**Product**
Tracked beach-cleaning robot that finds, digs out and collects litter from sand.

**Who needs it and why**
- Coastal towns and cleaning contractors. Raking machines are too large for small beaches, and hand picking is slow.
- Ordered singly. One operator supervises it.

**Volume and cost**
- 40 a year.
- Works cost: aim for €18,000 each.
- The maker is a sheet-metal and machining shop. It can't recover dedicated tooling for large structural parts at this volume, and has two fitters for assembly.

**What it must do**
- Clean at least 800 m² an hour and travel at 0.6 m/s or more.
- Take litter from bottle caps (30 mm across) to drinks cans (66 mm), down to 25 mm deep.
- Lift whatever digs at least 60 mm clear of the sand for travel.
- Hold 15 kg of litter. One person empties it without tools.
- Take 300 N against the digging edge.
- Work on slopes up to 5 degrees.

**Limits**
- No more than 2.5 m long, 1.4 m wide and 0.65 m high, to suit beach paths and a car trailer.
- Mass 150 kg empty.
- Average ground pressure no more than 6 kPa, so that it doesn't sink in dry sand.

**Power**
- Three hours of cleaning on one charge, at 550 W average.
- 25.6 V battery system, to suit the chargers that customers own.

**Environment and safety**
- Salt water, blown sand, sun and rain. Electrical housings to IP65 (IEC 60529).
- Emergency stop on the machine and on the operator's remote control.
- Cleaning and clearing a jam must be possible on the beach with hand tools.

**Design reasoning**

**What the sand asks for**

At 0.3 m/s, 800 m²/h needs a cut of 800 / 3600 / 0.3 = 0.74 m. I choose 866 mm, which gives 935 m²/h. The pull is the main load: 300 N at the edge, plus the drag of whatever slides and the rolling of the tracks. I estimate 650 N on level sand and 810 N up 5 degrees. Both need a test on a real beach.

**One machine or two**

The first idea is a single chassis with the sieve between the tracks. At the 1.4 m limit, 220 mm belts, the hull sides and the drive gearboxes leave 744 mm between the gearboxes. That is the bare 0.74 m before the sieve has any frame, and the battery has no sealed room.

So a sealed tractor tows a sieve module. The module's rear rides on two HDPE soles of 135 x 404 mm, close behind the mesh, so its rear follows the sand. The edge is only 180 mm behind the pin, though, and moves about 8.5 mm for each degree that the tracks pitch. The whole is 2,250 x 1,240 x 575 mm.

**A hull without a mould**

A moulded hull could be lighter, but its mould would fall on 40 hulls a year. The cost aim settles it: laser-cut 5052 aluminium, 6 mm in the sides and 3 mm in belly and deck, folded and TIG welded. Only the belts, shell, blister and hood need their own mould or form. The hatch lid squeezes a 6 mm foam gasket to 4 mm against steel spacers, so screw torque can't crush it.

**Tracks and their drives**

Each belt lies flat over 819 mm. With 119 kg of tractor and 190 N of nose weight (both estimates), the pressure is 1,357 N / (2 x 819 x 220 mm²) = 3.8 kPa. Five acetal rollers and two idlers carry each belt. Horns at its inner edge keep it on them. The front axle sits on a slide outside the hull, with 15 mm of take-up and 25 mm of slack for fitting the belt.

The sprocket's radius to the belt cords is 134 mm. A 500 W motor at 3,000 rpm through a 60:1 worm gearbox gives 50 rpm, 0.7 m/s and 60 N m rated, 120 peak. That is 60 / 0.134 = 448 N a side and 896 N in all, against the 810 N estimate.

In-line gearmotors lose on room. A motor with brake and encoder is 191 mm long. Set across the hull, even without its gearbox, it would reach 94 mm over the 560 mm wide equipment tray and block the tray's way in through the hatch. A wider hull would cost mass, the tightest target. The right-angle worm lays the motor along the hull, just outside the tray.

A 25 mm stainless shaft runs in two 6205 bearings in a turned housing, so the gearbox carries no belt load. The hub key works at 4,800 N / (32 x 3 mm²) = 50 MPa rated, and twice that at peak.

**A hitch that lets the module ride**

A plain upright hinge would force both halves to pitch together. The soles are 1.05 m behind the pin, so a 100 mm hump pitches the module 5.5 degrees. A GEG 25 spherical bearing on a 25 mm pin allows 10 degrees of pitch or roll, and 24 degrees of swing to polyurethane-sleeved stops. At full swing, 7 degrees of pitch or roll are left. The drawbar stands 16 mm clear of the tongue.

**Sieve: fixed mesh, moving fins**

A mesh conveyor needs a drum at its nose. Even a 60 mm drum makes a blunt edge where the litter lies only 25 mm deep. A fixed mesh can end in a 3 mm stainless blade. Its 10 mm openings keep a bottle cap.

Sand must fall through and litter must climb, so there are two aids:

- An unbalance motor shakes the sieve at 30 Hz with about 250 N. The sieve hangs on rubber mounts and bonded bushes, so none of its own pivots slides in sand. I estimate its bounce at 20 Hz and its bending at 49 Hz, either side of the motor.
- A belt with six 85 mm rubber fins sweeps the litter up. It runs 84 to 90 mm above the mesh, so a 66 mm can passes. A 100 W motor and a 20:1 worm give 4.5 N m, or 4.5 / 0.031 = 145 N. Pushing 10 kg up 15 degrees at a friction of 0.6 takes 82 N.

The stainless mesh lies on laminate liners, and its screws have laminate bushes, which keep the steel off the aluminium in salt water.

**Lifting the edge**

The lift frame, two links and the sieve form a four-bar linkage. One actuator moves the edge from 30 mm below the sand to nearly 80 mm above it. Its lever is shortest with the edge down, 212 mm, so 1,000 N gives at least 212 N m. The weight asks about 270 N, and 300 N at the edge adds about 220 N. The self-locking screw holds without power.

The lip bar, 40 x 10 mm, spans 868 mm. Dug in, the sieve slopes 15 degrees, so 300 N at the bar's middle splits into 290 N along the slope and 78 N square to it: 290 x 217 / 2,667 + 78 x 217 / 667 = 49 MPa.

**Bin**

The bin slides out to the rear after one latch is lifted, and has a grip in each end. It holds 0.73 x 0.2 x 0.11 m, about 15 litres to the front brim. An inductive switch stops the module while the bin is out.

**Power, cables and stops**

A 25.6 V, 80 Ah pack holds 2,048 Wh, and three hours at 550 W use 1,650. The controllers, relay and computer sit on one tray, loaded on the bench. A camera under the shell's nose looks for litter. A safety relay watches the radio stop and three buttons, one on the nose, one on the stern and one on the back of the hood, and drops the contactor and both brakes. One 8-pole cable crosses the hitch to a motor driver in the module. There are no hoses.

**Assembly and service**

Weld and coat the hull. Fit the wheels, lower the drives through the hatch and bolt them to the sides, then fit sprockets and belts from outside. The tray and battery follow, then lid and shell. The module is built separately: frame, lift frame, sieve, hood, drawbar, bin. Then plug in the cable, lower the drawbar onto the ball and drop in the pin.

To clear a jam, take out four screws at the rear and tilt the hood. The bin's switch wouldn't stop the fins then, so a second one, under the rear tube, watches a steel flag in the hood and stops the module when the hood tilts. With its six screws out, a sprocket turns freely, so a dead robot can be towed.

**Check against the brief**

- Size: met, 2,250 x 1,240 x 575 mm over handle, tracks and blister.
- Mass, 150 kg: missed. My tally is 172 kg, of which the belts are 25 and the battery 15.5. I see no cheap way to shed the 22 kg, and a lighter tractor grips less.
- Area: 935 m²/h while cutting, without overlap. Overlap, turns and emptying may take 14% of that; whether 800 remain has to be worked out for a real beach. Travel: met, 0.7 m/s.
- Finding litter: not shown. The camera sees only the surface, and how well it recognises litter is to be tested.
- Caps and cans: mesh and throat suit both; picking them up is to be tested. Depth: 30 mm on flat sand, but 0.6 degrees of pitch use up the 5 mm to spare, and the 25 mm that the slope asks for has none. So the lift must correct for pitch, or wheels beside the edge must set its depth; this has to be worked out, then tested. Lift for travel: met on flat sand, about 70 mm under the blade's screws.
- Payload: 15 kg is the design load, still to be tested. Light litter fills the 15 litres long before that, so the target is missed and the bin must grow; its volume has to be worked out from weighed litter, and the 2.5 m limit leaves it only 250 mm more length. Emptying by one person without tools: met, with a hand latch, two grips and about 17 kg to lift, bin included.
- 300 N at the edge: 49 MPa in the lip bar, against about 240 at yield; the welded sieve and the hitch are to be load tested.
- Slope: likely missed, and to be tested. The margin is only 896 N against 810, and 810 N asks a grip of 0.6 of the load on the tracks. Sand gives about 0.5 at best, or 680 N, so the pull must fall by 130 N, and even level sand leaves only 30. On a slope the controller must therefore hold the edge at 25 mm instead of 30, which saves about 300 x 5 / 30 = 50 N. For the other 80 N, wheels must take weight off the soles; how much they can carry without sinking has to be worked out, and whether both suffice has to be measured.
- Ground pressure: met by estimate, 3.8 kPa under the belts and about 5 under the loaded soles.
- Supply: met, 25.6 V. Three hours at 550 W: met by capacity; the average draw is to be tested.
- IP65: to be tested. Salt water: open, since stainless screws, axles and shafts touch bare aluminium, as at the idler slides, the shell brackets and the sweeper's drums; these joints need insulation or sealant.
- Stops: met. Nobody ahead of the robot could reach the buttons on stern and hood, so a third is on the nose. The operator's remote control is the hand transmitter that is bought as a set with the radio stop's receiver; it has a stop and a start button, and a lost link stops the robot too.
- Jams and cleaning with hand tools: access met, with one 4 mm hex key for the hood; freeing a jam is to be tested.
- Cost: not costed. Parts, moulds and the two fitters' hours at 40 a year must be added up against €18,000 before release. Folded sheet, catalogue gearboxes and a single lift actuator serve it.

Trade-offs, not all of which I accept:

- The blade has no shear pin. If the tracks grip, a buried stone at stall puts 1.8 kN on the edge. That is about 290 MPa in the lip bar, enough to bend it. Rubber mounts and low speed soften the blow. That isn't enough: with the edge down, the controllers must hold the motors to rated torque, which gives 0.9 kN and about 146 MPa. The blow itself is to be tested.
- The hitch stops limit turns to a radius of about 4 m.
- The sprockets run open, and some mesh lies bare ahead of the fins, so people must keep clear. This one can't stay: guards must cover the sprockets. Their form has to be worked out, since a cover close enough to the belt to keep fingers out also keeps the sand in. No guard can keep an arm from the fins, since a gap for cans lets it reach 850 mm in (ISO 13857) and the tracks end only about 300 mm ahead of the hood. So safety sensors must stop the fins before anyone is within reach; their range has to be worked out.
- The tracks have no recoil spring, and the roller axle nuts are reached only through the hatch.

The model that follows doesn't have the sprocket guards, the sensors for the fins, the larger bin, the wheels or the protection of the bare joints yet, and these hold up its release. Can you accept 172 kg, and somewhat more with the guards, the wheels and the larger bin?

design.py (build123d, millimetres) builds the pieces and their assembly, and ends with product, the parts list, where each made piece names the folder of its shop programs. Its other words: bodies: what moves as one, the first standing still; joins: how the copies of a body hold; joints: a tree, each at 0 in the pose drawn; after: joints that move first; holds_by: the pair that keeps a setting, or hand, or load; stops: copies that meet at the end of a range; loops: pins that close a linkage; couples: gears, screws, belts and cables; cables: drawn only; order: each copy with the way it comes from, and how far; show: about six seconds of the product at work; comes_out: pulls right out; bends: pressed aside as the other moves; digs: goes into the ground; carries: the load of its use; yearly: how many are made in a year; spec: the ratings, loads, sizes and flows of such a product; turn: leaves its place by turning; drives: what moves each axis; tools: tool points with their payload; unit: two parts of one bought reducer or screw. Part 1 of 5:

FILE: design.py
"""Tracked beach-cleaning robot: a tractor that tows a hooded sieve on one pin. It drives toward -x; -y is its left."""

import math
from functools import cache

from build123d import *


SIDES = (-1, 1)  # left, right; a size named *_W is a distance from the centre plane
PLATE, SKIN, THIN = 6, 3, 2  # sheet thicknesses
BEND_R = 4  # inside radius of plain bends
EDGE = 0.5  # lead-in chamfers
EDGE_BREAK = 0.3  # on the cut edges of plates that a hand meets; it is not drawn
CLEAR = {3: 3.4, 4: 4.5, 5: 5.5, 6: 6.6, 8: 9, 10: 11, 12: 12.5}  # clearance holes
PITCH = {3: 0.5, 4: 0.7, 5: 0.8, 6: 1, 8: 1.25, 10: 1.5, 12: 1.75, 16: 1.5}  # metric threads

# Tracks; aramid cords are wound into each belt at CORD from its inner face, and are not drawn
TRACK_W, TRACK_WIDTH = 400, 220
BELT_T, CLEAT_H, CLEATS, CLEAT_GAP, CLEAT_PHASE = 20, 9, 40, 11, 0.42
LUGS, CORD, LUG = 46, 6, (32, 19, 11, 0)  # drive lugs: base, top, height, place in the pitch
HORN = 25, 22, 22, 0.5  # guide horns, likewise; they stand between the lugs, so that the mould draws
LUG_FROM, LUG_WIDTH, HORN_WIDTH = 86, 54, 18  # from the belt's inner edge
SPROCKET_AT, SPROCKET_D, SPROCKET_TEETH, SPROCKET_W, SPROCKET_T = (585, 295), 256, 17, 494, 62
TOOTH_H, ROOT_R, FLANK = 22, 10, 30
DISH_D, DISH_DEEP, POCKET_D, WEB_T, DISH_CAP_T, DISH_RIM = 165, 28, 150, 22, 8, 1  # the cap's floor blends into its rim
BARB, BARB_GROOVE, HOOK_HOLE, SPROCKET_SLEEVE = 0.4, 3.15, (6, 70), 12  # the cap snaps in, and a hook draws it out
BARBS, BARB_SPAN, BARB_CUTTER = 4, 10, 8  # short barbs, between which the skirt bends: count, degrees, the cutter that parts them
TREAD_WALL, TREAD_NECK = 12, 206  # behind its teeth the sprocket has a plain tread, which carries the belt in the idlers' plane
IDLER_D, IDLER_TEETH, SCALLOP_R, SCALLOP_DEEP = 140, 14, 15, 9
FRONT_IDLER, REAR_IDLER = (89, BELT_T + IDLER_D / 2), (908, BELT_T + IDLER_D / 2)
ROLLER_D, ROLLERS, ROLLER_X, ROLLER_PITCH, ROLLER_RIM = 96, 5, 246, 129, 8
ROLLER_WEB = 43  # from the hull side to the floor of the groove between rim and hub
ROLLER_AT = [(ROLLER_X + k * ROLLER_PITCH, BELT_T + ROLLER_D / 2) for k in range(ROLLERS)]
TRACK_WHEELS = [(*REAR_IDLER, IDLER_D / 2), (*SPROCKET_AT, SPROCKET_D / 2), (*FRONT_IDLER, IDLER_D / 2)]

# Wheels on stub axles, measured outward from the hull side
B6003, B6205 = (17, 35, 10, 22.8), (25, 52, 15, 33.6)  # bore, outside, width, inner ring
WHEEL_FROM, WHEEL_TO, WHEEL_BEARINGS, WHEEL_BORE = 15, 89, (26, 57), 30
WHEEL_NECK, WHEEL_TREAD = 46, 25  # the horns run beside the neck, 2 clear of the tread
WHEEL_SEAL, WHEEL_SEAL_AT = (22, 35, 7), 18  # DIN 3760
HUB_CAP_D, HUB_CAP_H, HUB_CAP_SPIGOT, HUB_CAP_BORE = 40, 12, 8, 28
PRY_GROOVE, PRY_AT = (35, 2.5), 7.5  # root and width of a groove for a screwdriver
O_RING, RING_GROOVE, RING_AT, RING_STEP = (32, 1.5), (32.5, 2), -4, 1.15  # bore, cord; its groove in a cap: root, width; its step on an axle
AXLE_COLLAR, AXLE_SHIELD, AXLE_END, AXLE_TAIL, AXLE_M = (36, 14), (33, 17), 71, 23, 10  # the shield reaches into the wheel, ahead of the seal
AXLE_NECK, AXLE_FLATS, NECK_L = 15, 11, 5  # the flats key the axle in the hull side
CIRCLIP_GROOVE, CIRCLIP_SLOT = 16.2, 1.1  # DIN 471 17
TAKE_UP, SLACKEN = 15, 25  # travel of the front idler
SLIDE_T, SLIDE_R, SLIDE_TAIL, SLIDE_HALF, SLIDE_BOLTS, SLIDE_RISE, SLIDE_M = 12, 28, 206, 19, (101, 173), 45, 10  # from the front axle
FRONT_M, FRONT_THREAD, FRONT_SINK = 10, 19, 23  # a countersunk screw draws the front axle onto its slide: 35 N m, 20 kN
FRONT_PILOT, PILOT_POCKET = (20, 16, 3), (20.1, 16.1, 3.2, 4)  # diameter, flats, length; the pocket that keys it, with its corner radius
TENSION_PAD, PAD_THREAD = (110, 30, 25), 18  # welded inside the hull all round, with blind threads
JACK_M, JACK_L, JACK_LUG_X, JACK_LUG = 8, 70, 335, (12, 20, 25)

# Track drive, measured outward from the inside of the hull side
HOUSING_D, HOUSING_L, HOUSING_FLANGE, HOUSING_FLANGE_T = 66, 82, 110, 12
HOUSING_SHIM, HOUSING_RING = (72.4, 1.5), (68, 2)  # the screws clamp metal on metal, and the O-ring in the shim's bore is squeezed by a quarter
GEAR_PILOT, GEAR_PILOT_H, GEAR_PCD = 70, 3, 85  # face of a size 50 worm gearbox
DRIVE_BEARINGS, SHAFT_COLLAR, SHAFT_TAIL = (-8.7, 57), 31, -85
SEAL, SEAL_AT = (32, 47, 7), 74
HUB_D, HUB_T, HUB_SEAT, HUB_SPIGOT, HUB_L, HUB_PCD, HUB_SCREWS = 96, 8, 21, 42, 44, 80, 6  # the sprocket lies on the flange, HUB_SEAT from the inner end
KEY_W, KEY_H, KEY_DEEP = 8, 7, 4  # DIN 6885 for a shaft of 25
GEAR_KEY, HUB_KEY = (-50, 56), (105, 40)  # middle, length
END_WASHER = (8.4, 60, 3)  # with its six screws out, the sprocket turns freely under this washer, and the robot can be towed by its tongue
DRIVE_GEAR = dict(centres=50, half=42.5, round=58, wheel=75, worm=24, hub=40, bore=25, key=(8, 3.3), reach=80, flange=86, holes=69.6, screw=5, shaft=14, pilot=60, motor=80, length=135, tail=50)
SWEEP_GEAR = dict(centres=30, half=28, round=40, wheel=43, worm=16, hub=25, bore=14, key=(5, 2.3), reach=55, flange=56, holes=47.1, screw=4, shaft=9, pilot=38, motor=56, length=105, tail=12)
MOTOR_FLANGE_T, BRAKE, ENCODER = 10, (78, 36), (50, 20)

# Hull
HULL_W = 395
INNER_W = HULL_W - PLATE
FLOOR_Z, DECK_Z, NOSE_X, NOSE_R, GLACIS, STERN_X, STERN = 48, 368, 107, 48, 42, 832, 22
SEAM = 45  # from a corner to the butt weld
FLOOR_RIB_H, FRAME_DEEP, SNIPE = 30, 44, 10  # stiffeners of floor and stern
HATCH_X, HATCH_L, HATCH_W, LID_LAP = 565, 360, 335, 30
FOAM_T, FOAM_GAP, LID_SPACER = 6, 4, 10  # closed-cell foam, free and squeezed
LID_SCREWS = [(x, y) for x in (-195, 0, 195) for y in (-350, -175, 0, 175, 350) if x or abs(y) == 350]
CLINCH_HOLE, PANEL_HOLE, PANEL_SEAL, SEAL_GAP = 6.4, 22.3, (22, 28, 1.5), 1.2
AERIAL_X, CAMERA_U, GLAND_U = 400, 104, 280  # *_U: up the glacis from the nose
NOSE_STOP = 50, -240  # a stop button, up the glacis and across; it is clear of the sensors' view and of the track
STERN_PARTS = dict(stop=(225, 95), isolator=(-225, 110), charge=(-120, 150), trailer=(120, 110), vent=(0, 170))  # y, down the wall
STERN_GLAND, GLAND_HOLE, GLAND_SEAL = (110, 0), 16.3, (16, 21, 1.5)

# Equipment in the hull
FLOOR_BAR, FLOOR_BAR_W = (510, 25, 15), 190
TRAY_L, TRAY_WIDTH, TRAY_SCREWS, TRAY_LEDGE = 346, 560, (-155, 162), (16, 10)  # each module stands on the ledge of a window
TRAY_Z = FLOOR_Z + SKIN + FLOOR_BAR[2] + PLATE
BATTERY, BATTERY_X, MAT_T = (175, 330, 220), -73, 3  # *_X: from the middle of the tray
STRAP_WIDTH, STRAP_FOOT = 40, 205
CONTROLLER, COMPUTER, CONVERTER, BUS_BAR = (124, 100, 36), (150, 56, 90), (84, 56, 28), (90, 50, 24)
CONTACTOR, FUSE, RECEIVER, SAFETY_RELAY = (76, 46, 56), (80, 46, 24), (50, 60, 30), (50, 96, 90)
TRAILER_DRIVER, LEVEL_SENSOR, HITCH_SENSOR, BIN_SWITCH = (170, 64, 30), (60, 26, 18), (70, 16, 20), (50, 26, 37)
MODULES = dict(left=(CONTROLLER, 87, -205), right=(CONTROLLER, 87, 205), computer=(COMPUTER, -85, -245), converter=(CONVERTER, -125, 245),
               bus=(BUS_BAR, -28, 245), contactor=(CONTACTOR, 75, 100), fuse=(FUSE, 75, -100), receiver=(RECEIVER, 145, 105), relay=(SAFETY_RELAY, 145, -102))
FOOT_T, SOCKET_H = 4, 8
BOARD, BOARD_CORNER, BOARD_X, BOARD_HOLES, BOARD_HOLE, STANDOFF = (100, 80, 1.6), 3, 105, (90, 70), 3.2, 10
BOARD_PLUGS = dict(supply=(-30, 33), coil=(-10, 33), right=(10, 33), stop=(30, 33), can=(-28, -33), hitch=(-4, -33), left=(22, -33))
SENSOR_BAR, SENSOR_FOOT, SENSOR_ARM, SENSOR_FACE, SENSOR_AT, SONAR_W = 176, 36, 31, 46, 26, 70  # the sensors look out level, and are clear of the shell's nose up to 31 degrees
SENSOR_WINDOW = 10, 20, 40  # in the foot, so that each sensor can go in from behind: start, length, width

# Shell and blister; *_U runs up the shell from its nose
SHELL_NOSE, SHELL_RISE, SHELL_FALL, SHELL_APEX_U, SHELL_TAIL, SHELL_R, SHELL_T, SHELL_W = (70, 258), 26.5, 34, 578, 425, 146, 4, 576
SHELL_EDGE = [(0, 198), (25, 254), (60, 314), (111, 386), (167, 449), (229, 503), (298, 546), (358, 568), (425, SHELL_W)]
TAIL_NOTCH, TAIL_W, TAIL_TIP = 185, 410, 12  # cut out over the hull
SHELL_WINDOW = (300, 260, 240)  # under the blister: middle, length, width
BLISTER_H, BLISTER_TOP_W, BLISTER_WALL, BLISTER_R = 155, 87, 3, 14
BLISTER_FRONT = [(3, 0), (42, 96), (117, BLISTER_H)]
BLISTER_REAR = [(400, BLISTER_H), (472, 94), (503, 0)]
BLISTER_SIDES = [(0, 172, 148), (505, 194, 162)]  # U, half width at the base and at half height
BRACKET_LEG, BRACKET_L, BRACKET_HOLE, BOND, EAR_R = 40, 60, 23, 0.1, 13
BRACKET_U, BRACKET_TAIL = (225, 450), 125

# Hitch
HITCH_X, HITCH_SWING, HITCH_ROCK = 1086, 24, 10  # at full swing and pitch the raised sieve still clears the track
HITCH_GAP = 16  # between tongue and drawbar, which pitches or rolls by HITCH_ROCK without touching, and by 7 degrees in any direction at full swing
TONGUE_T, TONGUE_Z, TONGUE_W, TONGUE_END, TONGUE_R, TONGUE_DEEP = 8, 329, 168, 1150, 80, 36
RIB_W, RIB_END, RIB_HEEL, RIB_KNEE = 80, 1142, 54, 960
HITCH_PIN, PIN_HEAD, PIN_HEAD_H, PIN_L, COTTER_D = 25, 44, 14, 128, 4
CAP_D, CAP_H, CAP_R = 66, 62, 18
PIN_BOSS, CAP_SKIRT, CAP_GAP = (45, 30), 52, 0.5  # under the cap, by which the pin is drawn out
PIN_KEY, PIN_KEY_AT = (4, 35), 17.5  # a peg in the boss keeps the pin from turning in the aluminium
HITCH_BOSS, BOSS_L, HITCH_BUSH, BUSH_SHOULDER, BUSH_FLANGE, HITCH_SPRING = 65, 25, 55, 42, (70, 3), (25, 60, 25)
BALL, BALL_DOWN = dict(outside=47, sphere=40.7, inner=28, outer=18), 18  # spherical plain bearing GEG 25, ISO 12240-1
BALL_BOSS = 32, HITCH_GAP + BALL_DOWN - BALL["inner"] / 2  # under the drawbar; it stands on the ball
STOP_W, STOP_D, STOP_L, BUFFER = 44, 25, 50, (35, 42)  # yaw stops, which meet the end of the tongue
MAGNET, MAGNET_POST, MAGNET_W, MAGNET_GAP = (20, 5), (25, 12, 47), 52, 5  # level with the ball's centre, so that rocking keeps its gap to the sensor
POST_SLOT = 47.5, 23, 40  # in the tongue: radius, width, degrees each way

# Trailer; x runs from TRAILER_X
TRAILER_X = 1300
DRAWBAR_Z, DRAWBAR_W, DRAWBAR_FROM, DRAWBAR_TO, DRAWBAR_R = TONGUE_Z + HITCH_GAP, 82, -276, 132, 45
DRAWBAR_SCREWS = [(x, y) for x in (42, 118) for y in (-55, 55)]
HOOD_W, HOOD_H, HOOD_WALL, HOOD_R, DRAFT = 431, 483, 3, 20, 1  # draft, and one radius on all edges so that the sheet doesn't tear
HOOD_RIM = 10  # above the soles of the skids
HOOD_FRONT, HOOD_REAR, HOOD_CREASE, HOOD_TOP = 2, 912, 353, [(91, HOOD_H), (686, HOOD_H - 6)]
HUMP_W, HUMP_R, HUMP_BLEND, HUMP = 82, 11, 6, [(620, 465), (864, 513), (903, 385), (900, 330), (620, 330)]
ARCH, FOOT_X, FOOT_R = [(30, 191), (300, 197), (705, 98)], 705, 45
RELIEF_AT, RELIEF_R, GUARD_LAP = (77, 186), 42, 10  # 30 clear of the raised link spacer; a soft flap fills the arch out again, and gives way to a finger
BIN_DOOR, CABLE_HOLE, PEEP_D, PIVOT_SLOT = (748, 236, 8), (0, 316), 18, (36, 74)  # door, cable hole and slot (width, lean)
GROMMET, HOOD_STOP, HOOD_STOP_HOLE = (8, 32, 40), (76, 45), 22.5  # the grommet's hole passes the plug; a stop button, down the back of the rear housing
LATCH_SCREW_W, HOOD_SCREW_W, HOOD_HOLE, HOOD_SPACER, STRIP_W = 22, 300, 10, 8, 315  # with these four screws out, the hood tilts up about the drawbar
HOOD_SCREWS = [side * w for w in (HOOD_SCREW_W, LATCH_SCREW_W) for side in SIDES]
CHEEK_W, TUBE, TUBE_WALL, FRONT_TUBE, REAR_TUBE_Z = 412, 40, 4, (85, 385), 300  # frame
CHEEK = [(703, 35), (761, 8), (899, 8), (894, 330), (700, 420), (72, 420), (52, 392), (52, 345), (400, 270), (520, 182), (610, 157), (652, 157), (652, 172), (684, 172), (684, 122), (703, 112)]
CHEEK_WINDOW = [(375, 385), (690, 385), (844, 309), (844, 55), (740, 55), (740, 225), (620, 225), (560, 262), (460, 275), (375, 312)]
SEAT, SEAT_X = (112, 150, 12), 80
PAN_TOP, PAN_END, PAN_RAMP, RAMP_FOOT = 124, 899, 25, 762  # the ramp rides over the sifted sand
SKID, SKID_W, SKID_BEVEL, SKID_LAND, SKID_HOLES, SKID_SINK = (135, 404, 8), 210, 30, 1, ((800, 870), 180), 15.4  # two soles, 5 kPa on the sand
SKID_PLAY = 8  # wide holes for M6, so that the soles can swell in the sun
GUIDE, GUIDE_LEDGE = (120, 60, 18), (19, 12)  # the bin slides on the ledges
BIN_W, BIN_END, BIN_FRONT, BIN_TOP, BIN_R, BIN_SLOTS = 366, 908, 131, 228, 38, (50, 6, 24)
GRIP_SLOT, GRIP_AT, BIN_END_STEP, HANDLE, HANDLE_Z = (110, 34), (102, 192), 30, (120, 36, 10), 150  # grips in both ends, over the middle of the load
LATCH_CASE, LATCH_BOLT, LATCH_REACH, LATCH_LIFT = (73, 28, 16), (60, 12, 10), 82, 14
DRIVER_AT, BIN_SWITCH_AT = (260, 378), (872, 150)
BIN_FLAG, FLAG_SCREWS = (50, 36, 3), 36  # steel on the bin's end, 3 to 5 from the switch, which is sure of it to 6.8
HOOD_SWITCH_AT, SWITCH_PLATE, SWITCH_GAP = (41, 345), (56, 42), 4  # down the hood's rear wall from the middle of the tube, and across, beyond the screw strip

# Sieve; s runs up the slope along the lower edge of the arms, n stands square to it
SLOPE, SIEVE_AT, ARM_W, ARM_H, ARM_NOSE = 12, (-40, 18), 434, 35, 19
ARM_PAD = [(622, 0), (713, -56), (854, -37), (854, 77), (562, ARM_H)]
SIEVE_PIVOT, SIEVE_TUBE, LINK_FOOT = (721, -12), (20, 3), (150, 12)
BAR, LIP_BAR, LINK_BAR, MESH_TUBE = (20, 12), (40, 10), (20, 20), (25, 25, 3)
LIP_S, LIP_BAR_S, LIP_W, LINK_BAR_S, SHAKER_S, MID_S, REAR_S = 32, 36, 452, 152, 320, 548, 764
STRINGER_W, STRINGER = 365, [(162, -20), (280, -43), (400, -43), (530, -28), (780, -28), (780, 8), (690, 8), (660, -3), (162, -3)]
MESH_PITCH, MESH_WIRE, MESH_ROWS = 12, 2, ((17, 71), (31, 63), (14, 57))  # from the lip on: so many rows of so many openings
MESH_SCREWS, WALL_SCREW_W, OUTER_SCREW_W = (-240, -84, 84, 240), 324, 408
LINER_T, MESH_BUSH, BUSH_HOLE = 1, (5.1, 15, 1, 3), 7  # laminate, which doesn't creep, keeps the steel off the aluminium; bush: bore, flange, its thickness, shank
STRIP_BEVEL, STRIP_LAND = 15, 0.6  # flat litter slides over the clamp strips
WALL_SLEEVE = 5.3, 8  # the screws clamp these, and not the wall
WALL_H, WALL_HOLE, WALL = 30, 9.6, [(84, 432), (304, 314), (776, 314), (776, 334), (309, 334), (166, 418), (134, 418), (126, 432)]  # they lead the whole cut to the fins
BLADE_LIP, BLADE_SEAT, BLADE_BEND, BLADE_HOLE, BLADE_BEVEL, BLADE_LAND = 26, 28, 35, 16, 25, 0.6
PIVOT_BLOCK, PIVOT_CAP, CAP_SCREW = (100, 36, 20), (58, 22), 22
PIVOT_BUSH = SIEVE_TUBE[0] + 2 * BOND, 30, 0.8  # bore, seat, squeeze; rubber halves are bonded to the sieve's tube and twist, so nothing slides in sand
BOBBIN, BOBBIN_AT = (25, 20, 18), (36, 14)  # rubber mounts: diameter, length, stud; with the links' bushes they let the whole sieve shake and give way
SHAKER, SHAKER_WEIGHT, SHAKER_FOOT, SHAKER_HOLES, SHAKER_DOWN = (56, 180), 48, (24, 12), 60, 31  # 7 kg mm at 30 Hz; the sieve bounces at 20 Hz and bends at 49

# Lift frame; l runs up the slope from its pivot, m stands square to it
LIFT_AT, LIFT_ARM_W, LIFT_ARM_H, LINK_HEAD = (548, 218), 404.5, 50, (-471, 5)
LIFT_BAR, LIFT_BAR_AT = (25, 8), (-485, 17)  # 83 over the mesh
LIFT_NOSE = [(-482, 25), (-551, 6), (-562, -51), (-551, -54), (-475, -25)]
ARM_TIP_AT, ARM_TIP_LAP, ARM_TIP_T = -512, 22, 4  # ahead of this the nose is rubber, and folds over a finger under the hood's front edge
LIFT_RANGE, LIFT_TUBE, BUSH_SEAT, PIVOT_D = (-3.5, 7.2), (25, 6), 10, 12
TIE_AT, TIE_TUBE, LUG_HEEL, ROD_END, ROD_HOLE = (-200, 5), (20, 3), 22, 12, 4
BUSH = 14, 6, 20, 1  # outside, length, flange, flange's thickness
LINK_WIDTH, LINK_T, SPACER_D = 34, 10, 20
LINK_CORE, LINK_SHELL = (8.1, 12, 18), (26, 28, 16)  # the tubes of a bonded rubber bush: bore, outside, length; 0.9 MPa and 170 N/mm
SWEEP_W, DRUM_AT, DRUM_D, DRUM_WALL, DRUM_W = 330, ((-345, 47), (130, 45)), 60, 2, 313  # the belt runs 85 over the mesh
DRUM_TUBE, DRUM_CENTRE = 55, (24, 20, 40)  # under the lagging; between the two half tubes: width, spigots, bore
V_GUIDE, V_GROOVE = (10, 6, 6), (12, 7.5, 7)  # profile K10 inside the belt, and its groove: wide side, narrow side, height
SWEEP_PLATE = [(-372, 10), (-290, 10), (-215, -12), (-50, -12), (-25, -19), (25, -19), (70, 6), (168, 6), (168, 100), (-50, 100), (-82, 218), (-138, 218), (-170, 84), (-372, 84)]
SWEEP_WINDOW, SWEEP_WINDOW_AT = (210, 36), (-155, 47)  # sand runs out of the belt here
DRUM_END, DRUM_HUB, DRUM_PIN, DRUM_SHAFT = (DRUM_D, 3, 10), (30, 13), 5, 15  # end: flange, its thickness, spigot
FLANGE_BEARING, FLANGE_HOLES, BELT_TAKE_UP = (38, 14, 18), 53, 8  # KFL002: boss, height, insert's width
TAKE_UP_LUG_AT, TAKE_UP_L = -299, 45  # a jack screw behind each bearing of the lower drum; 150 N each carry the rated torque
SWEEP_BELT, FINS, FIN, FIN_PHASE = (620, 2), 6, (85, 6, 3), 0.25  # fin: height, root, tip
SWEEP_SCREWS, SWEEP_KEY = [(u, v) for u in (-27, 27) for v in (27, -44)], (358, 36, 5, 3)  # key, DIN 6885: middle, length, width, depth in the shaft
BRIDGE_AT, CLEVIS_AT, ANCHOR_AT, EYE, CLEVIS_PIN, EYE_BUSH = (-110, 192), (-100, 236), (835, 452), (24, 20), 10, 12
ACTUATOR_TUBE, ACTUATOR_ROD, ACTUATOR_L, STROKE = 32, 20, 380, (-13, 28)  # the lip goes 30 down and 80 up


# Places

def polar(length, angle, start=(0, 0)):
    return start[0] + length * math.cos(math.radians(angle)), start[1] + length * math.sin(math.radians(angle))


def tan(angle):
    return math.tan(math.radians(angle))


def sloped(at, angle):
    """A frame at (x, z) whose x axis rises by the angle."""
    return Pos(at[0], 0, at[1]) * Rot(0, -angle, 0)


def outward(side, w, at=(0, 0)):
    """A frame on that side whose z axis points away from the centre plane."""
    return Location(Plane((at[0], side * w, at[1]), x_dir=(1, 0, 0), z_dir=(0, side, 0)))


def inward(side, w, at=(0, 0)):
    return outward(side, w, at) * FLIP


def upright(side, w, thickness, at=(0, 0)):
    """For a plate drawn as seen from the left, with its inner face w from the centre plane."""
    return outward(-1, w if side < 0 else -w - thickness, at)


def up(z):
    return Pos(0, 0, z)


def xz(place):
    return place.position.X, place.position.Z


def xyz(place):
    return [round(v, 3) for v in place.position]


FLIP = Rot(180, 0, 0)
NOSE = polar(NOSE_R, 90 + GLACIS, (NOSE_X, FLOOR_Z + NOSE_R))
BOW, KNEE = ((NOSE[0] + (z - NOSE[1]) / tan(GLACIS), z) for z in (FLOOR_Z, DECK_Z))
STERN_TOP, STERN_FOOT = (STERN_X, DECK_Z), (STERN_X + (DECK_Z - FLOOR_Z) * tan(STERN), FLOOR_Z)
ON_GLACIS, ON_STERN, ON_SHELL = sloped(NOSE, GLACIS), sloped(STERN_TOP, STERN - 90), sloped(SHELL_NOSE, SHELL_RISE)
ON_TAIL = Pos(SHELL_APEX_U, 0, 0) * Rot(0, SHELL_RISE + SHELL_FALL, 0)
BRACKET_SEATS = [ON_SHELL * place * up(-SHELL_T - BOND) for place in (*(Pos(u, 0, 0) for u in BRACKET_U), ON_TAIL * Pos(BRACKET_TAIL, 0, 0))]
EARS = [xz(place * up(-BRACKET_HOLE)) for place in BRACKET_SEATS]
TRAY = Pos(HATCH_X, 0, TRAY_Z)
TONGUE_ROOT = STERN_X + (DECK_Z - TONGUE_Z + TONGUE_T) * tan(STERN)
TRAILER = Pos(TRAILER_X, 0, 0)
SIEVE, LIFT = TRAILER * sloped(SIEVE_AT, SLOPE), TRAILER * sloped(LIFT_AT, SLOPE)
SIEVE_AXIS = xz(sloped(SIEVE_AT, SLOPE) * sloped(SIEVE_PIVOT, 0))
LINK_TOP, LINK_BOTTOM = xz(LIFT * sloped(LINK_HEAD, 0)), xz(SIEVE * sloped(LINK_FOOT, 0))
ANCHOR, CLEVIS = xz(TRAILER * sloped(ANCHOR_AT, 0)), xz(LIFT * sloped(CLEVIS_AT, 0))
REAR_TUBE = sloped((HOOD_REAR - REAR_TUBE_Z * tan(DRAFT), REAR_TUBE_Z), DRAFT) * Pos(-HOOD_WALL - BAR[1] - TUBE / 2, 0, 0)
PAN_X, PAN_Z = FOOT_X + 1, SKID[2] + SKIN
BIN_Z = PAN_Z + GUIDE_LEDGE[1]
ON_HUMP = sloped(HUMP[1], math.degrees(math.atan2(HUMP[2][1] - HUMP[1][1], HUMP[2][0] - HUMP[1][0]))) * Pos(*HOOD_STOP)
STOP_X = (TONGUE_END - HITCH_X + BUFFER[0] / 2) / polar(1, HITCH_SWING)[0] + STOP_W * tan(HITCH_SWING)
MESH_N = LINER_T + MESH_WIRE
BALL_Z = TONGUE_Z - BALL_DOWN
TREAD_FROM, TREAD_TO = (HULL_W + w - SPROCKET_W for w in (WHEEL_TREAD, WHEEL_TO))
HUB_AT = SPROCKET_W - HUB_SEAT - INNER_W
SHAFT_END = HUB_AT + HUB_L - 0.5


def heading(a, b):
    return math.degrees(math.atan2(b[1] - a[1], b[0] - a[0]))


# Bent sheets: the path of one face (the sheet lies to its left), the inside radii, the thickness
BELLY = [polar(-SEAM, GLACIS, KNEE), BOW, STERN_FOOT, polar(SEAM, 90 + STERN, STERN_FOOT)], [NOSE_R - SKIN, BEND_R], SKIN
DECK = [BELLY[0][-1], STERN_TOP, KNEE, BELLY[0][0]], [24, BEND_R], SKIN
RIM = [(TONGUE_ROOT - HITCH_X, -TONGUE_W), (TONGUE_END - HITCH_X, -TONGUE_W), (TONGUE_END - HITCH_X, TONGUE_W), (TONGUE_ROOT - HITCH_X, TONGUE_W)], [TONGUE_R - SKIN] * 2, SKIN
SHELL = [polar(SHELL_TAIL, -SHELL_RISE - SHELL_FALL, (SHELL_APEX_U, 0)), (SHELL_APEX_U, 0), (0, 0)], [SHELL_R], SHELL_T
BRACKET = [(0, -BRACKET_LEG), (0, 0), (-BRACKET_LEG, 0)], [BEND_R], SKIN
SENSOR_HEEL = polar(SENSOR_ARM, 180 - GLACIS)
SENSOR_BRACKET = [polar(SENSOR_FACE, 90 - GLACIS, SENSOR_HEEL), SENSOR_HEEL, (0, 0), (SENSOR_FOOT, 0)], [BEND_R] * 2, SKIN
STRAP_SPAN, STRAP_H = BATTERY[1] / 2 + 1, FLOOR_Z + SKIN + MAT_T + BATTERY[2] + FOAM_GAP - TRAY_Z
STRAP = [(-STRAP_FOOT, 0), (-STRAP_SPAN, 0), (-STRAP_SPAN, STRAP_H), (STRAP_SPAN, STRAP_H), (STRAP_SPAN, 0), (STRAP_FOOT, 0)], [BEND_R] * 4, SKIN
PAN = [(0, PAN_TOP - SKID[2]), (0, (RAMP_FOOT - PAN_X) * tan(PAN_RAMP)), (RAMP_FOOT - PAN_X, 0), (PAN_END - PAN_X, 0)], [BEND_R] * 2, SKIN
BIN_L = BIN_END - PAN_X - SKIN
BIN = [(0, BIN_FRONT - BIN_Z), (0, 0), (BIN_L, 0), (BIN_L, BIN_TOP - BIN_Z)], [BIN_R, BEND_R], THIN
BLADE = [(0, 0), (BLADE_LIP, 0), polar(BLADE_SEAT, -BLADE_BEND, (BLADE_LIP, 0))], [BEND_R], SKIN


# Sketches that several pieces use

def folds(path, radii, thickness):
    """Each bend of a sheet: centre, heading before it, turn (left is positive), radius of the path's face."""
    found = []
    for a, b, c, inside in zip(path, path[1:], path[2:], radii):
        before = heading(a, b)
        turn = (heading(b, c) - before + 180) % 360 - 180
        radius = inside + thickness * (turn > 0)
        start = polar(-radius * tan(abs(turn) / 2), before, b)
        found.append((polar(radius, before + math.copysign(90, turn), start), before, turn, radius))
    return found


def sheet_section(path, radii, thickness):
    """The section of a bent sheet, in the XZ plane."""
    bends, ends = folds(path, radii, thickness), []
    with BuildSketch(Plane.XZ) as section:
        with BuildLine():
            for off in (0, thickness):
                first = here = polar(off, heading(*path[:2]) + 90, path[0])
                for centre, before, turn, radius in bends:
                    way = math.copysign(1, turn)
                    arc = [polar(radius - way * off, before - way * 90 + turn * f, centre) for f in (0, 0.5, 1)]
                    Line(here, arc[0])
                    ThreePointArc(*arc)
                    here = arc[2]
                last = polar(off, heading(*path[-2:]) + 90, path[-1])
                Line(here, last)
                ends.append((first, last))
            for a, b in zip(*ends):
                Line(a, b)
        make_face()
    return section.sketch


def half_section(*corners):
    """The half section of a turned piece from corners (diameter, z) or (diameter, z, chamfer)."""
    points, plain = [], [(c[0] / 2, c[1]) for c in corners]
    for k, corner in enumerate(corners):
        near = (plain[k - 1], plain[(k + 1) % len(plain)])
        points += [polar(corner[2], heading(plain[k], n), plain[k]) for n in near] if len(corner) > 2 else [plain[k]]
    with BuildSketch(Plane.XZ) as section:
        Polygon(*points, align=None)
    return section.sketch


def rounded(points, radius):
    """A polygon with round corners."""
    if sum(a[0] * b[1] - a[1] * b[0] for a, b in zip(points, points[1:] + points[:1])) < 0:
        points = points[::-1]
    with BuildSketch() as outline:
        Polygon(*points, align=None)
        fillet(outline.vertices(), radius)
    return outline.sketch


def belt_runs(wheels):
    """Where a belt meets and leaves each wheel (x, y, radius), counter-clockwise, as angles."""
    leave = [heading(a, b) - 90 + math.degrees(math.asin((a[2] - b[2]) / math.dist(a[:2], b[:2]))) for a, b in zip(wheels, wheels[1:] + wheels[:1])]
    return [(leave[k - 1], leave[k - 1] + (leave[k] - leave[k - 1]) % 360) for k in range(len(wheels))]


def belt_face(wheels, grow):
    """All that a belt's line encloses, that far outside its wheels."""
    arcs = [[polar(w[2] + grow, a, w) for a in (meet, (meet + leave) / 2, leave)] for w, (meet, leave) in zip(wheels, belt_runs(wheels))]
    with BuildSketch() as face:
        with BuildLine():
            for before, arc in zip(arcs[-1:] + arcs, arcs):
                Line(before[2], arc[0])
                ThreePointArc(*arc)
        make_face()
    return face.sketch


def belt_places(wheels, grow, count, phase=0):
    """Even places along that line, from the middle of the first wheel's wrap; their x axis points out of the belt."""
    runs, legs = belt_runs(wheels), []
    for k, (wheel, (meet, leave)) in enumerate(zip(wheels, runs)):
        after = wheels[(k + 1) % len(wheels)]
        radius = wheel[2] + grow
        legs.append((wheel, radius, meet, leave, math.radians(leave - meet) * radius, math.dist(polar(wheel[2], leave, wheel), polar(after[2], leave, after))))
    length, places = sum(leg[4] + leg[5] for leg in legs), []
    for k in range(count):
        s = (legs[0][4] / 2 + (phase + k) * length / count) % length
        for wheel, radius, meet, leave, arc, line in legs:
            if s <= arc + line:
                angle = min(meet + math.degrees(s / radius), leave)
                places.append(Location(polar(max(s - arc, 0), angle + 90, polar(radius, angle, wheel)), angle))
                break
            s -= arc + line
    return places


LOW = (Align.CENTER, Align.CENTER, Align.MIN)
HIGH = (Align.CENTER, Align.CENTER, Align.MAX)
CUT = Mode.SUBTRACT


def module_holes(size):
    """Screw holes in the foot of a bought module: four if it is wide, else two."""
    return [(x * (size[0] / 2 - 6), y * (size[1] / 2 - 10)) for x in SIDES for y in (SIDES if size[1] > 60 else (0,))]


# Hull

def axle_hole():
    with BuildSketch() as hole:
        Circle(AXLE_NECK / 2 + 0.15)
        Rectangle(2 * AXLE_NECK, AXLE_FLATS + 0.3, mode=Mode.INTERSECT)
    return hole.sketch


def make_hull_side():
    with BuildPart() as side:
        with BuildSketch() as outline:
            Polygon(BOW, STERN_FOOT, STERN_TOP, KNEE, align=None)
            for corner, radius in zip((BOW, STERN_FOOT, STERN_TOP), (*BELLY[1], DECK[1][0])):
                fillet(outline.vertices().sort_by_distance((*corner, 0))[0], radius + SKIN)
            for ear in EARS:
                with Locations(Location(ear, -75)):
                    Circle(EAR_R)
                    Polygon((0, -EAR_R), (ear[1] - 270, -2 * EAR_R), (ear[1] - 270, 2 * EAR_R), (0, EAR_R), align=None)
            with Locations(*EARS):
                Circle(6 / 2, mode=CUT)
            with Locations(*ROLLER_AT, REAR_IDLER):
                add(axle_hole(), mode=CUT)
            with Locations(FRONT_IDLER), Locations(*((x, SLIDE_RISE) for x in SLIDE_BOLTS)):
                Circle(CLEAR[SLIDE_M] / 2, mode=CUT)
            with Locations(SPROCKET_AT):
                Circle(HOUSING_D / 2 + 0.2, mode=CUT)
                with PolarLocations(GEAR_PCD / 2, 4, 45):
                    Circle(CLEAR[8] / 2, mode=CUT)
        extrude(amount=PLATE)
    return side.part


SENSOR_SCREWS = [(CAMERA_U + SENSOR_FOOT - 10, side * SONAR_W / 2) for side in SIDES]


def make_hull_belly():
    with BuildPart() as belly:
        extrude(sheet_section(*BELLY), amount=INNER_W, both=True)
        with BuildSketch(Plane(ON_GLACIS)):
            with Locations(*SENSOR_SCREWS):
                Circle(CLINCH_HOLE / 2)
            with Locations(NOSE_STOP):
                Circle(PANEL_HOLE / 2)
            with Locations((GLAND_U, 0)):
                Circle(GLAND_HOLE / 2)
        extrude(amount=-SKIN, mode=CUT)
    return belly.part


def make_hull_deck():
    with BuildPart() as deck:
        extrude(sheet_section(*DECK), amount=INNER_W, both=True)
        with BuildSketch(Plane.XY.offset(DECK_Z)):
            with Locations((HATCH_X, 0)):
                RectangleRounded(HATCH_L, 2 * HATCH_W, 15)
                with Locations(*LID_SCREWS):
                    Circle(CLINCH_HOLE / 2)
        extrude(amount=-SKIN, mode=CUT)
        with BuildSketch(Plane(ON_STERN)):
            with Locations(*((down, y) for y, down in STERN_PARTS.values())):
                Circle(PANEL_HOLE / 2)
            with Locations(STERN_GLAND):
                Circle(GLAND_HOLE / 2)
        extrude(amount=-SKIN, mode=CUT)
    return deck.part


def make_floor_rib():
    with BuildPart() as rib:
        with BuildSketch() as outline:
            Rectangle(2 * INNER_W, FLOOR_RIB_H, align=(Align.CENTER, Align.MIN))
            chamfer(outline.vertices().group_by(Axis.Y)[0], SNIPE)
        extrude(amount=PLATE)
    return rib.part


def make_stern_frame():
    """Inside the stern, behind a rib of the tongue; its foot runs on to the rear floor rib."""
    low, high, toe = FLOOR_Z + SKIN, DECK_Z - SKIN, HATCH_X + FLOOR_BAR[0] / 2 + PLATE
    wall = lambda z, inward=0: (STERN_X - SKIN / math.cos(math.radians(STERN)) + (DECK_Z - z) * tan(STERN) - inward, z)
    with BuildPart() as frame:
        with BuildSketch():
            Polygon((toe, low), wall(low, 1.5 * SNIPE), wall(low + SNIPE), wall(high - 2 * SNIPE), wall(high, 2 * SNIPE), wall(high, FRAME_DEEP),
                    wall(low + FLOOR_RIB_H, FRAME_DEEP), (toe, low + FLOOR_RIB_H), align=None)
        extrude(amount=PLATE)
    return frame.part


def make_floor_bar():
    with BuildPart() as bar:
        Box(*FLOOR_BAR, align=HIGH)
        with Locations(*((x, 0) for x in (*TRAY_SCREWS, BATTERY_X))):
            Hole(6 / 2)
    return bar.part


def make_jack_lug():
    with BuildPart() as lug:
        Box(*JACK_LUG)
        with Locations(Plane.YZ):
            Hole(CLEAR[JACK_M] / 2)
    return lug.part


PAD_HOLES = [side * (SLIDE_BOLTS[1] - SLIDE_BOLTS[0]) / 2 for side in SIDES]


def make_tension_pad():
    with BuildPart() as pad:
        Box(*TENSION_PAD, align=HIGH)
        with Locations(*((x, 0) for x in PAD_HOLES)):
            Hole(SLIDE_M / 2, PAD_THREAD)
    return pad.part


def slide_blank():
    low, high, neck = SLIDE_RISE - SLIDE_HALF, SLIDE_RISE + SLIDE_HALF, SLIDE_BOLTS[0] - SLACKEN
    with BuildPart() as slide:
        with BuildSketch():
            Circle(SLIDE_R)
            Polygon(polar(SLIDE_R, -60), (SLIDE_BOLTS[0], low), (SLIDE_TAIL, low), (SLIDE_TAIL, high), (neck - SLIDE_HALF, high), polar(SLIDE_R, 120), align=None)
            with Locations(*((x + (TAKE_UP - SLACKEN) / 2, SLIDE_RISE) for x in SLIDE_BOLTS)):
                SlotCenterToCenter(TAKE_UP + SLACKEN, CLEAR[SLIDE_M], mode=CUT)
        extrude(amount=SLIDE_T)
    return slide.part


def make_left_slide():
    """It carries the front axle, and is bolted to the outside of the hull."""
    length, width, deep, corner = PILOT_POCKET
    with BuildPart() as slide:
        add(slide_blank())
        with BuildSketch(Plane.XY.offset(SLIDE_T)):
            RectangleRounded(length, width, corner)
        extrude(amount=-deep, mode=CUT)
        with Locations(FLIP):
            CounterSinkHole(CLEAR[FRONT_M] / 2, FRONT_SINK / 2, counter_sink_angle=90)
    return slide.part


def make_right_slide():
    with BuildPart() as slide:
        add(mirror(make_left_slide(), about=Plane.XY.offset(SLIDE_T / 2), mode=Mode.PRIVATE))
    return slide.part


def make_lid():
    with BuildPart() as lid:
        with BuildSketch():
            RectangleRounded(HATCH_L + 2 * LID_LAP, 2 * (HATCH_W + LID_LAP), 20)
            with Locations(*LID_SCREWS):
                Circle(CLEAR[5] / 2 + 0.25, mode=CUT)
            with Locations((AERIAL_X - HATCH_X + 20, 0)):
                Circle(PANEL_HOLE / 2, mode=CUT)
        extrude(amount=SKIN)
    return lid.part


def make_lid_gasket():
    with BuildPart() as gasket:
        with BuildSketch():
            RectangleRounded(HATCH_L + 2 * LID_LAP, 2 * (HATCH_W + LID_LAP), 20)
            RectangleRounded(HATCH_L, 2 * HATCH_W, 15, mode=CUT)
            with Locations(*LID_SCREWS):
                Circle(LID_SPACER / 2 - 0.2, mode=CUT)
        extrude(amount=FOAM_T)
    return gasket.part


MODULE_SCREWS = [(x + dx, y + dy) for size, x, y in MODULES.values() for dx, dy in module_holes(size)]
BOARD_SCREWS = [(BOARD_X + x * BOARD_HOLES[0] / 2, y * BOARD_HOLES[1] / 2) for x in SIDES for y in SIDES]


def make_tray():
    with BuildPart() as tray:
        with BuildSketch():
            RectangleRounded(TRAY_L, TRAY_WIDTH, 10)
            with Locations((BATTERY_X, 0)):
                RectangleRounded(BATTERY[0] + 1, BATTERY[1] + 1, 6, mode=CUT)
            with Locations(*((x, side * FLOOR_BAR_W) for x in (*TRAY_SCREWS, BATTERY_X) for side in SIDES)):
                Circle(CLEAR[6] / 2 + 0.2, mode=CUT)
            for size, x, y in MODULES.values():
                with Locations((x, y)):
                    RectangleRounded(size[0] - 2 * TRAY_LEDGE[0], size[1] - 2 * TRAY_LEDGE[1], 4, mode=CUT)
            with Locations(*MODULE_SCREWS):
                Circle(4 / 2, mode=CUT)
            with Locations(*BOARD_SCREWS):
                Circle(3 / 2, mode=CUT)
        extrude(amount=PLATE)
    return tray.part


def make_battery_mat():
    with BuildPart() as mat:
        with BuildSketch():
            RectangleRounded(BATTERY[0] - 10, BATTERY[1] - 10, 6)
        extrude(amount=MAT_T)
    return mat.part


def make_strap_pad():
    with BuildPart() as pad:
        with BuildSketch():
            RectangleRounded(STRAP_WIDTH, BATTERY[1] - 20, 4)
        extrude(amount=FOAM_T)
    return pad.part


def make_battery_strap():
    with BuildPart() as strap:
        extrude(sheet_section(*STRAP), amount=STRAP_WIDTH / 2, both=True)
        with GridLocations(2 * FLOOR_BAR_W, 0, 2, 1):
            Hole(CLEAR[6] / 2 + 0.4)
    return strap.part


ON_SENSOR_FACE = sloped(polar(SENSOR_AT, 90 - GLACIS, SENSOR_HEEL), -90 - GLACIS)


def make_sensor_bracket():
    with BuildPart() as bracket:
        extrude(sheet_section(*SENSOR_BRACKET), amount=SENSOR_BAR / 2, both=True)
        with Locations(*((u - CAMERA_U, y, SKIN) for u, y in SENSOR_SCREWS)):
            Hole(CLEAR[5] / 2 + 0.25, SKIN)
        with BuildSketch(Plane(ON_SENSOR_FACE)):
            with GridLocations(0, SONAR_W, 1, 3):
                Circle(PANEL_HOLE / 2)
        extrude(amount=SKIN, mode=CUT)
        with BuildSketch():
            start, length, width = SENSOR_WINDOW
            with Locations((start + length / 2, 0)):
                RectangleRounded(length, width, 2)
            with Locations((start + SENSOR_FOOT / 2, 0)), GridLocations(0, 2 * SONAR_W, 1, 2):
                RectangleRounded(SENSOR_FOOT, width + 4, 2)
        extrude(amount=SKIN, mode=CUT)
    return bracket.part


def make_control_board():
    with BuildPart() as board:
        with BuildSketch():
            RectangleRounded(*BOARD[:2], BOARD_CORNER)
            with GridLocations(*BOARD_HOLES, 2, 2):
                Circle(BOARD_HOLE / 2, mode=CUT)
        extrude(amount=BOARD[2])
    return board.part


# Shell

def make_shell():
    with BuildPart() as shell:
        extrude(sheet_section(*SHELL), amount=SHELL_W, both=True)
        with BuildSketch():
            with BuildLine():
                Spline(*SHELL_EDGE, tangents=((0.35, 1), (1, 0)))
                Polyline(SHELL_EDGE[-1], (SHELL_EDGE[-1][0], SHELL_W + 10), (-10, SHELL_W + 10), (-10, SHELL_EDGE[0][1]), SHELL_EDGE[0])
            make_face()
            mirror(about=Plane.XZ)
            with Locations((SHELL_WINDOW[0], 0)):
                RectangleRounded(*SHELL_WINDOW[1:], 30)
        extrude(amount=2 * SHELL_T, both=True, mode=CUT)
        with BuildSketch(Plane(ON_TAIL)) as notch:
            tip = SHELL_W - TAIL_TIP
            Polygon((TAIL_NOTCH, -TAIL_W - 30), (SHELL_TAIL, -tip), (SHELL_TAIL + 10, -tip), (SHELL_TAIL + 10, tip), (SHELL_TAIL, tip), (TAIL_NOTCH, TAIL_W + 30), align=None)
            fillet(notch.vertices().group_by(Axis.X)[0], 60)
        extrude(amount=2 * SHELL_T, both=True, mode=CUT)
    return shell.part


def arc_off(points, inset):
    """Three points of an arc, that much nearer to its centre; its ends lie at the base and that much below the top."""
    arc = Edge.make_three_point_arc(*points)
    centre = arc.arc_center.X, arc.arc_center.Y
    radius = arc.radius - inset
    side = math.copysign(1, points[1][0] - centre[0])
    return [(centre[0] + side * math.sqrt(radius ** 2 - (h - centre[1]) ** 2), h) for h in (0, BLISTER_H / 2, BLISTER_H - inset)]


@cache
def blister_body(inset=0):
    """The blister as a solid; with an inset, the room inside it."""
    with BuildPart() as body:
        for u, base, waist in BLISTER_SIDES:
            flank = arc_off([(base, 0), (waist, BLISTER_H / 2), (BLISTER_TOP_W, BLISTER_H)], inset)
            other = [(-w, h) for w, h in flank]
            with BuildSketch(Plane.YZ.offset(u)):
                with BuildLine():
                    ThreePointArc(*flank)
                    Line(flank[2], other[2])
                    ThreePointArc(*other)
                    Line(other[0], flank[0])
                make_face()
        loft(ruled=True)
        for points, beyond in ((BLISTER_FRONT, -50), (BLISTER_REAR, 550)):
            end = arc_off(points, inset)
            with BuildSketch(Plane.XZ):
                with BuildLine():
                    ThreePointArc(*end)
                    Polyline(end[2], (end[2][0], BLISTER_H + 10), (beyond, BLISTER_H + 10), (beyond, -10), (end[0][0], -10), end[0])
                make_face()
            extrude(amount=250, both=True, mode=CUT)
        fillet([e for e in body.edges() if e.center().Z > 1], BLISTER_R - inset)
    return body.part


def make_blister():
    with BuildPart() as blister:
        add(blister_body())
        add(blister_body(BLISTER_WALL), mode=CUT)
    return blister.part


def make_bracket():
    with BuildPart() as bracket:
        extrude(sheet_section(*BRACKET), amount=BRACKET_L / 2, both=True)
        with Locations(Plane.YZ * Pos(0, -BRACKET_HOLE)):
            Hole(CLEAR[6] / 2 + 0.4)
    return bracket.part


# Running gear

LUG_WHEELS = TRACK_WHEELS[1:] + TRACK_WHEELS[:1]
SPROCKET_TURN = sum(belt_runs(LUG_WHEELS)[0]) / 2


def belt_teeth(base, top, high, phase):
    with BuildSketch() as teeth:
        with Locations(*belt_places(LUG_WHEELS, CORD, LUGS, phase)):
            Polygon((-CORD - high, -top / 2), (1 - CORD, -base / 2), (1 - CORD, base / 2), (-CORD - high, top / 2), align=None)
    return teeth.sketch


@cache
def make_left_track():
    """A moulded rubber belt, drawn as it lies on its wheels, from its inner edge outward."""
    with BuildPart() as track:
        with BuildSketch():
            add(belt_face(TRACK_WHEELS, BELT_T))
            add(belt_face(TRACK_WHEELS, 0), mode=CUT)
            with Locations(*belt_places(TRACK_WHEELS, BELT_T, CLEATS, CLEAT_PHASE)):
                Polygon((-CLEAT_H, -CLEAT_GAP / 2 + 1), (2, -CLEAT_GAP / 2 - 0.5), (2, CLEAT_GAP / 2 + 0.5), (-CLEAT_H, CLEAT_GAP / 2 - 1), align=None, mode=CUT)
        extrude(amount=TRACK_WIDTH)
        for start, width, tooth in ((0, HORN_WIDTH, HORN), (LUG_FROM, LUG_WIDTH, LUG)):
            with BuildSketch(Plane.XY.offset(start)):
                add(belt_teeth(*tooth))
            extrude(amount=width)
    return track.part


def make_right_track():
    with BuildPart() as track:
        add(mirror(make_left_track(), about=Plane.XY.offset(TRACK_WIDTH / 2), mode=Mode.PRIVATE))
    return track.part


ROOT_AT = SPROCKET_D / 2 - TOOTH_H + ROOT_R
SCALLOP_AT, IDLER_TURN = IDLER_D / 2 - SCALLOP_DEEP + SCALLOP_R, 180 / IDLER_TEETH - 90

def make_sprocket():
    flank = polar(ROOT_R, 90 + FLANK, (ROOT_AT, 0))
    mouth = polar(2 * TOOTH_H - ROOT_R, FLANK, flank)
    inner, neck = SPROCKET_D - 2 * TREAD_WALL, TREAD_NECK - 2 * TREAD_WALL
    with BuildPart() as sprocket:
        with BuildSketch():
            Circle(SPROCKET_D / 2)
            with PolarLocations(0, SPROCKET_TEETH):
                with Locations((ROOT_AT, 0)):
                    Circle(ROOT_R, mode=CUT)
                Polygon(flank, (flank[0], -flank[1]), (mouth[0], -mouth[1]), mouth, align=None, mode=CUT)
        extrude(amount=SPROCKET_T)
        revolve(half_section((inner, TREAD_FROM), (SPROCKET_D, TREAD_FROM, 1), (SPROCKET_D, TREAD_TO), (TREAD_NECK, TREAD_TO), (TREAD_NECK, 0),
                             (neck, 0), (neck, TREAD_TO - TREAD_WALL), (inner, TREAD_TO - TREAD_WALL)), Axis.Z)
        with Locations(up(SPROCKET_T)):
            Hole(DISH_D / 2, DISH_DEEP)
            Hole(POCKET_D / 2, SPROCKET_T - WEB_T)
            Hole(HUB_SPIGOT / 2)
            with PolarLocations(HUB_PCD / 2, HUB_SCREWS, 30):
                Hole(SPROCKET_SLEEVE / 2)
        with Locations(up(SPROCKET_T - DISH_DEEP)):
            Cylinder(DISH_D / 2 + BARB + 0.2, BARB_GROOVE, align=LOW, mode=CUT)
    return sprocket.part


SKIRT_D, BARB_ROOT, BARB_H, BARB_GAP = DISH_D - 0.2, DISH_D - 0.4, BARB_GROOVE + 0.15, 360 / BARBS - BARB_SPAN


def make_sprocket_cap():
    d, barb, floor = SKIRT_D, DISH_D + 2 * BARB, DISH_CAP_T - SKIN
    with BuildPart() as cap:
        revolve(half_section((0, floor), (d - 2 * THIN, floor), (d - 2 * THIN, 0), (d - 0.6, 0), (barb, 1.6), (barb, BARB_GROOVE - 0.45), (d, BARB_GROOVE + 0.05), (d, DISH_DEEP), (0, DISH_DEEP)), Axis.Z)
        with BuildSketch(Plane.XZ) as dish:
            with Locations((0, DISH_CAP_T)):
                Rectangle(d / 2 - DISH_RIM, DISH_DEEP, align=Align.MIN)
            fillet(dish.vertices().sort_by_distance((d / 2, 0, 0))[0], DISH_DEEP - DISH_CAP_T)
        revolve(axis=Axis.Z, mode=CUT)
        with BuildSketch():
            for k in range(BARBS):
                start = k * 360 / BARBS + BARB_SPAN / 2
                SlotArc(Edge.make_circle((BARB_ROOT + BARB_CUTTER) / 2, start_angle=start, end_angle=start + BARB_GAP), BARB_CUTTER)
        extrude(amount=BARB_H, mode=CUT)
        with Locations((HOOK_HOLE[1], 0)):
            Hole(HOOK_HOLE[0] / 2)
    return cap.part


def make_sprocket_hub():
    bore, spigot, back = B6205[0], HUB_SPIGOT - 0.15, HUB_SEAT - HUB_T
    with BuildPart() as hub:
        revolve(half_section((bore, 0, EDGE), (HUB_SPIGOT, 0, EDGE), (HUB_SPIGOT, back), (HUB_D, back, EDGE), (HUB_D, HUB_SEAT, EDGE), (spigot, HUB_SEAT), (spigot, HUB_L, 1), (bore, HUB_L, EDGE)), Axis.Z)
        Box(bore / 2 + DRIVE_GEAR["key"][1], KEY_W, HUB_L, align=(Align.MIN, Align.CENTER, Align.MIN), mode=CUT)
        with PolarLocations(HUB_PCD / 2, HUB_SCREWS, 30):
            Hole(8 / 2)
    return hub.part


def make_drive_shaft():
    d, seat, slide = B6205[0], B6205[0] + 0.01, B6205[0] - 0.03
    inner, outer = DRIVE_BEARINGS
    with BuildPart() as shaft:
        revolve(half_section((0, SHAFT_TAIL), (slide, SHAFT_TAIL, 1), (slide, inner - 1), (seat, inner), (seat, inner + B6205[2]), (SHAFT_COLLAR, inner + B6205[2], EDGE),
                             (SHAFT_COLLAR, outer, EDGE), (seat, outer), (seat, outer + B6205[2]), (slide, outer + B6205[2] + 1), (slide, SHAFT_END, 1), (0, SHAFT_END)), Axis.Z)
        with BuildSketch(Plane.YZ.offset(d / 2 - KEY_DEEP)):
            for middle, length in (GEAR_KEY, HUB_KEY):
                with Locations((0, middle)):
                    SlotOverall(length, KEY_W, rotation=90)
        extrude(amount=KEY_H, mode=CUT)
        with Locations(up(SHAFT_END)):
            Hole(8 / 2, 20)
    return shaft.part


def make_bearing_housing():
    back, shoulder = -HOUSING_FLANGE_T, DRIVE_BEARINGS[1] + B6205[2]
    recess, face = back + GEAR_PILOT_H + 0.5, -HOUSING_SHIM[1]
    with BuildPart() as housing:
        revolve(half_section((GEAR_PILOT, back, EDGE), (HOUSING_FLANGE, back, EDGE), (HOUSING_FLANGE, face, EDGE), (HOUSING_D, face), (HOUSING_D, HOUSING_L, 1), (SEAL[1], HOUSING_L, 1),
                             (SEAL[1], shoulder), (B6205[1], shoulder), (B6205[1], recess, EDGE), (GEAR_PILOT, recess)), Axis.Z)
        with PolarLocations(GEAR_PCD / 2, 4, 45):
            Hole(CLEAR[8] / 2)
    return housing.part


def make_housing_shim():
    with BuildPart() as shim:
        with BuildSketch():
            Circle(HOUSING_FLANGE / 2 - 1)
            Circle(HOUSING_SHIM[0] / 2, mode=CUT)
            with PolarLocations(GEAR_PCD / 2, 4, 45):
                Circle(CLEAR[8] / 2 - 0.3, mode=CUT)
        extrude(amount=HOUSING_SHIM[1])
    return shim.part


def make_seal_sleeve():
    length, bore = HUB_AT - DRIVE_BEARINGS[1] - B6205[2], B6205[0] + 0.05
    with BuildPart() as sleeve:
        revolve(half_section((bore, 0, EDGE), (SEAL[0], 0, EDGE), (SEAL[0], length, EDGE), (bore, length, EDGE)), Axis.Z)
    return sleeve.part


def wheel_bore(face):
    """The corners of a wheel's bore, from that face inward and round its neck: two seats for 6003 bearings; the inner one takes the seal too."""
    seat = B6003[1] - 0.08
    return ((seat, face, EDGE), (seat, WHEEL_BEARINGS[1]), (WHEEL_BORE, WHEEL_BEARINGS[1]), (WHEEL_BORE, WHEEL_BEARINGS[0] + B6003[2]), (seat, WHEEL_BEARINGS[0] + B6003[2]), (seat, WHEEL_FROM, EDGE),
            (WHEEL_NECK, WHEEL_FROM, EDGE), (WHEEL_NECK, WHEEL_TREAD))


ROLLER_DISH, ROLLER_FLOOR = ROLLER_D - 2 * ROLLER_RIM, WHEEL_TO - HUB_CAP_H


def roller_blank():
    with BuildPart() as roller:
        revolve(half_section((ROLLER_D, WHEEL_TREAD, 2), (ROLLER_D, WHEEL_TO, 1), (ROLLER_DISH, WHEEL_TO, 1), (ROLLER_DISH, ROLLER_FLOOR), *wheel_bore(ROLLER_FLOOR)), Axis.Z)
    return roller.part
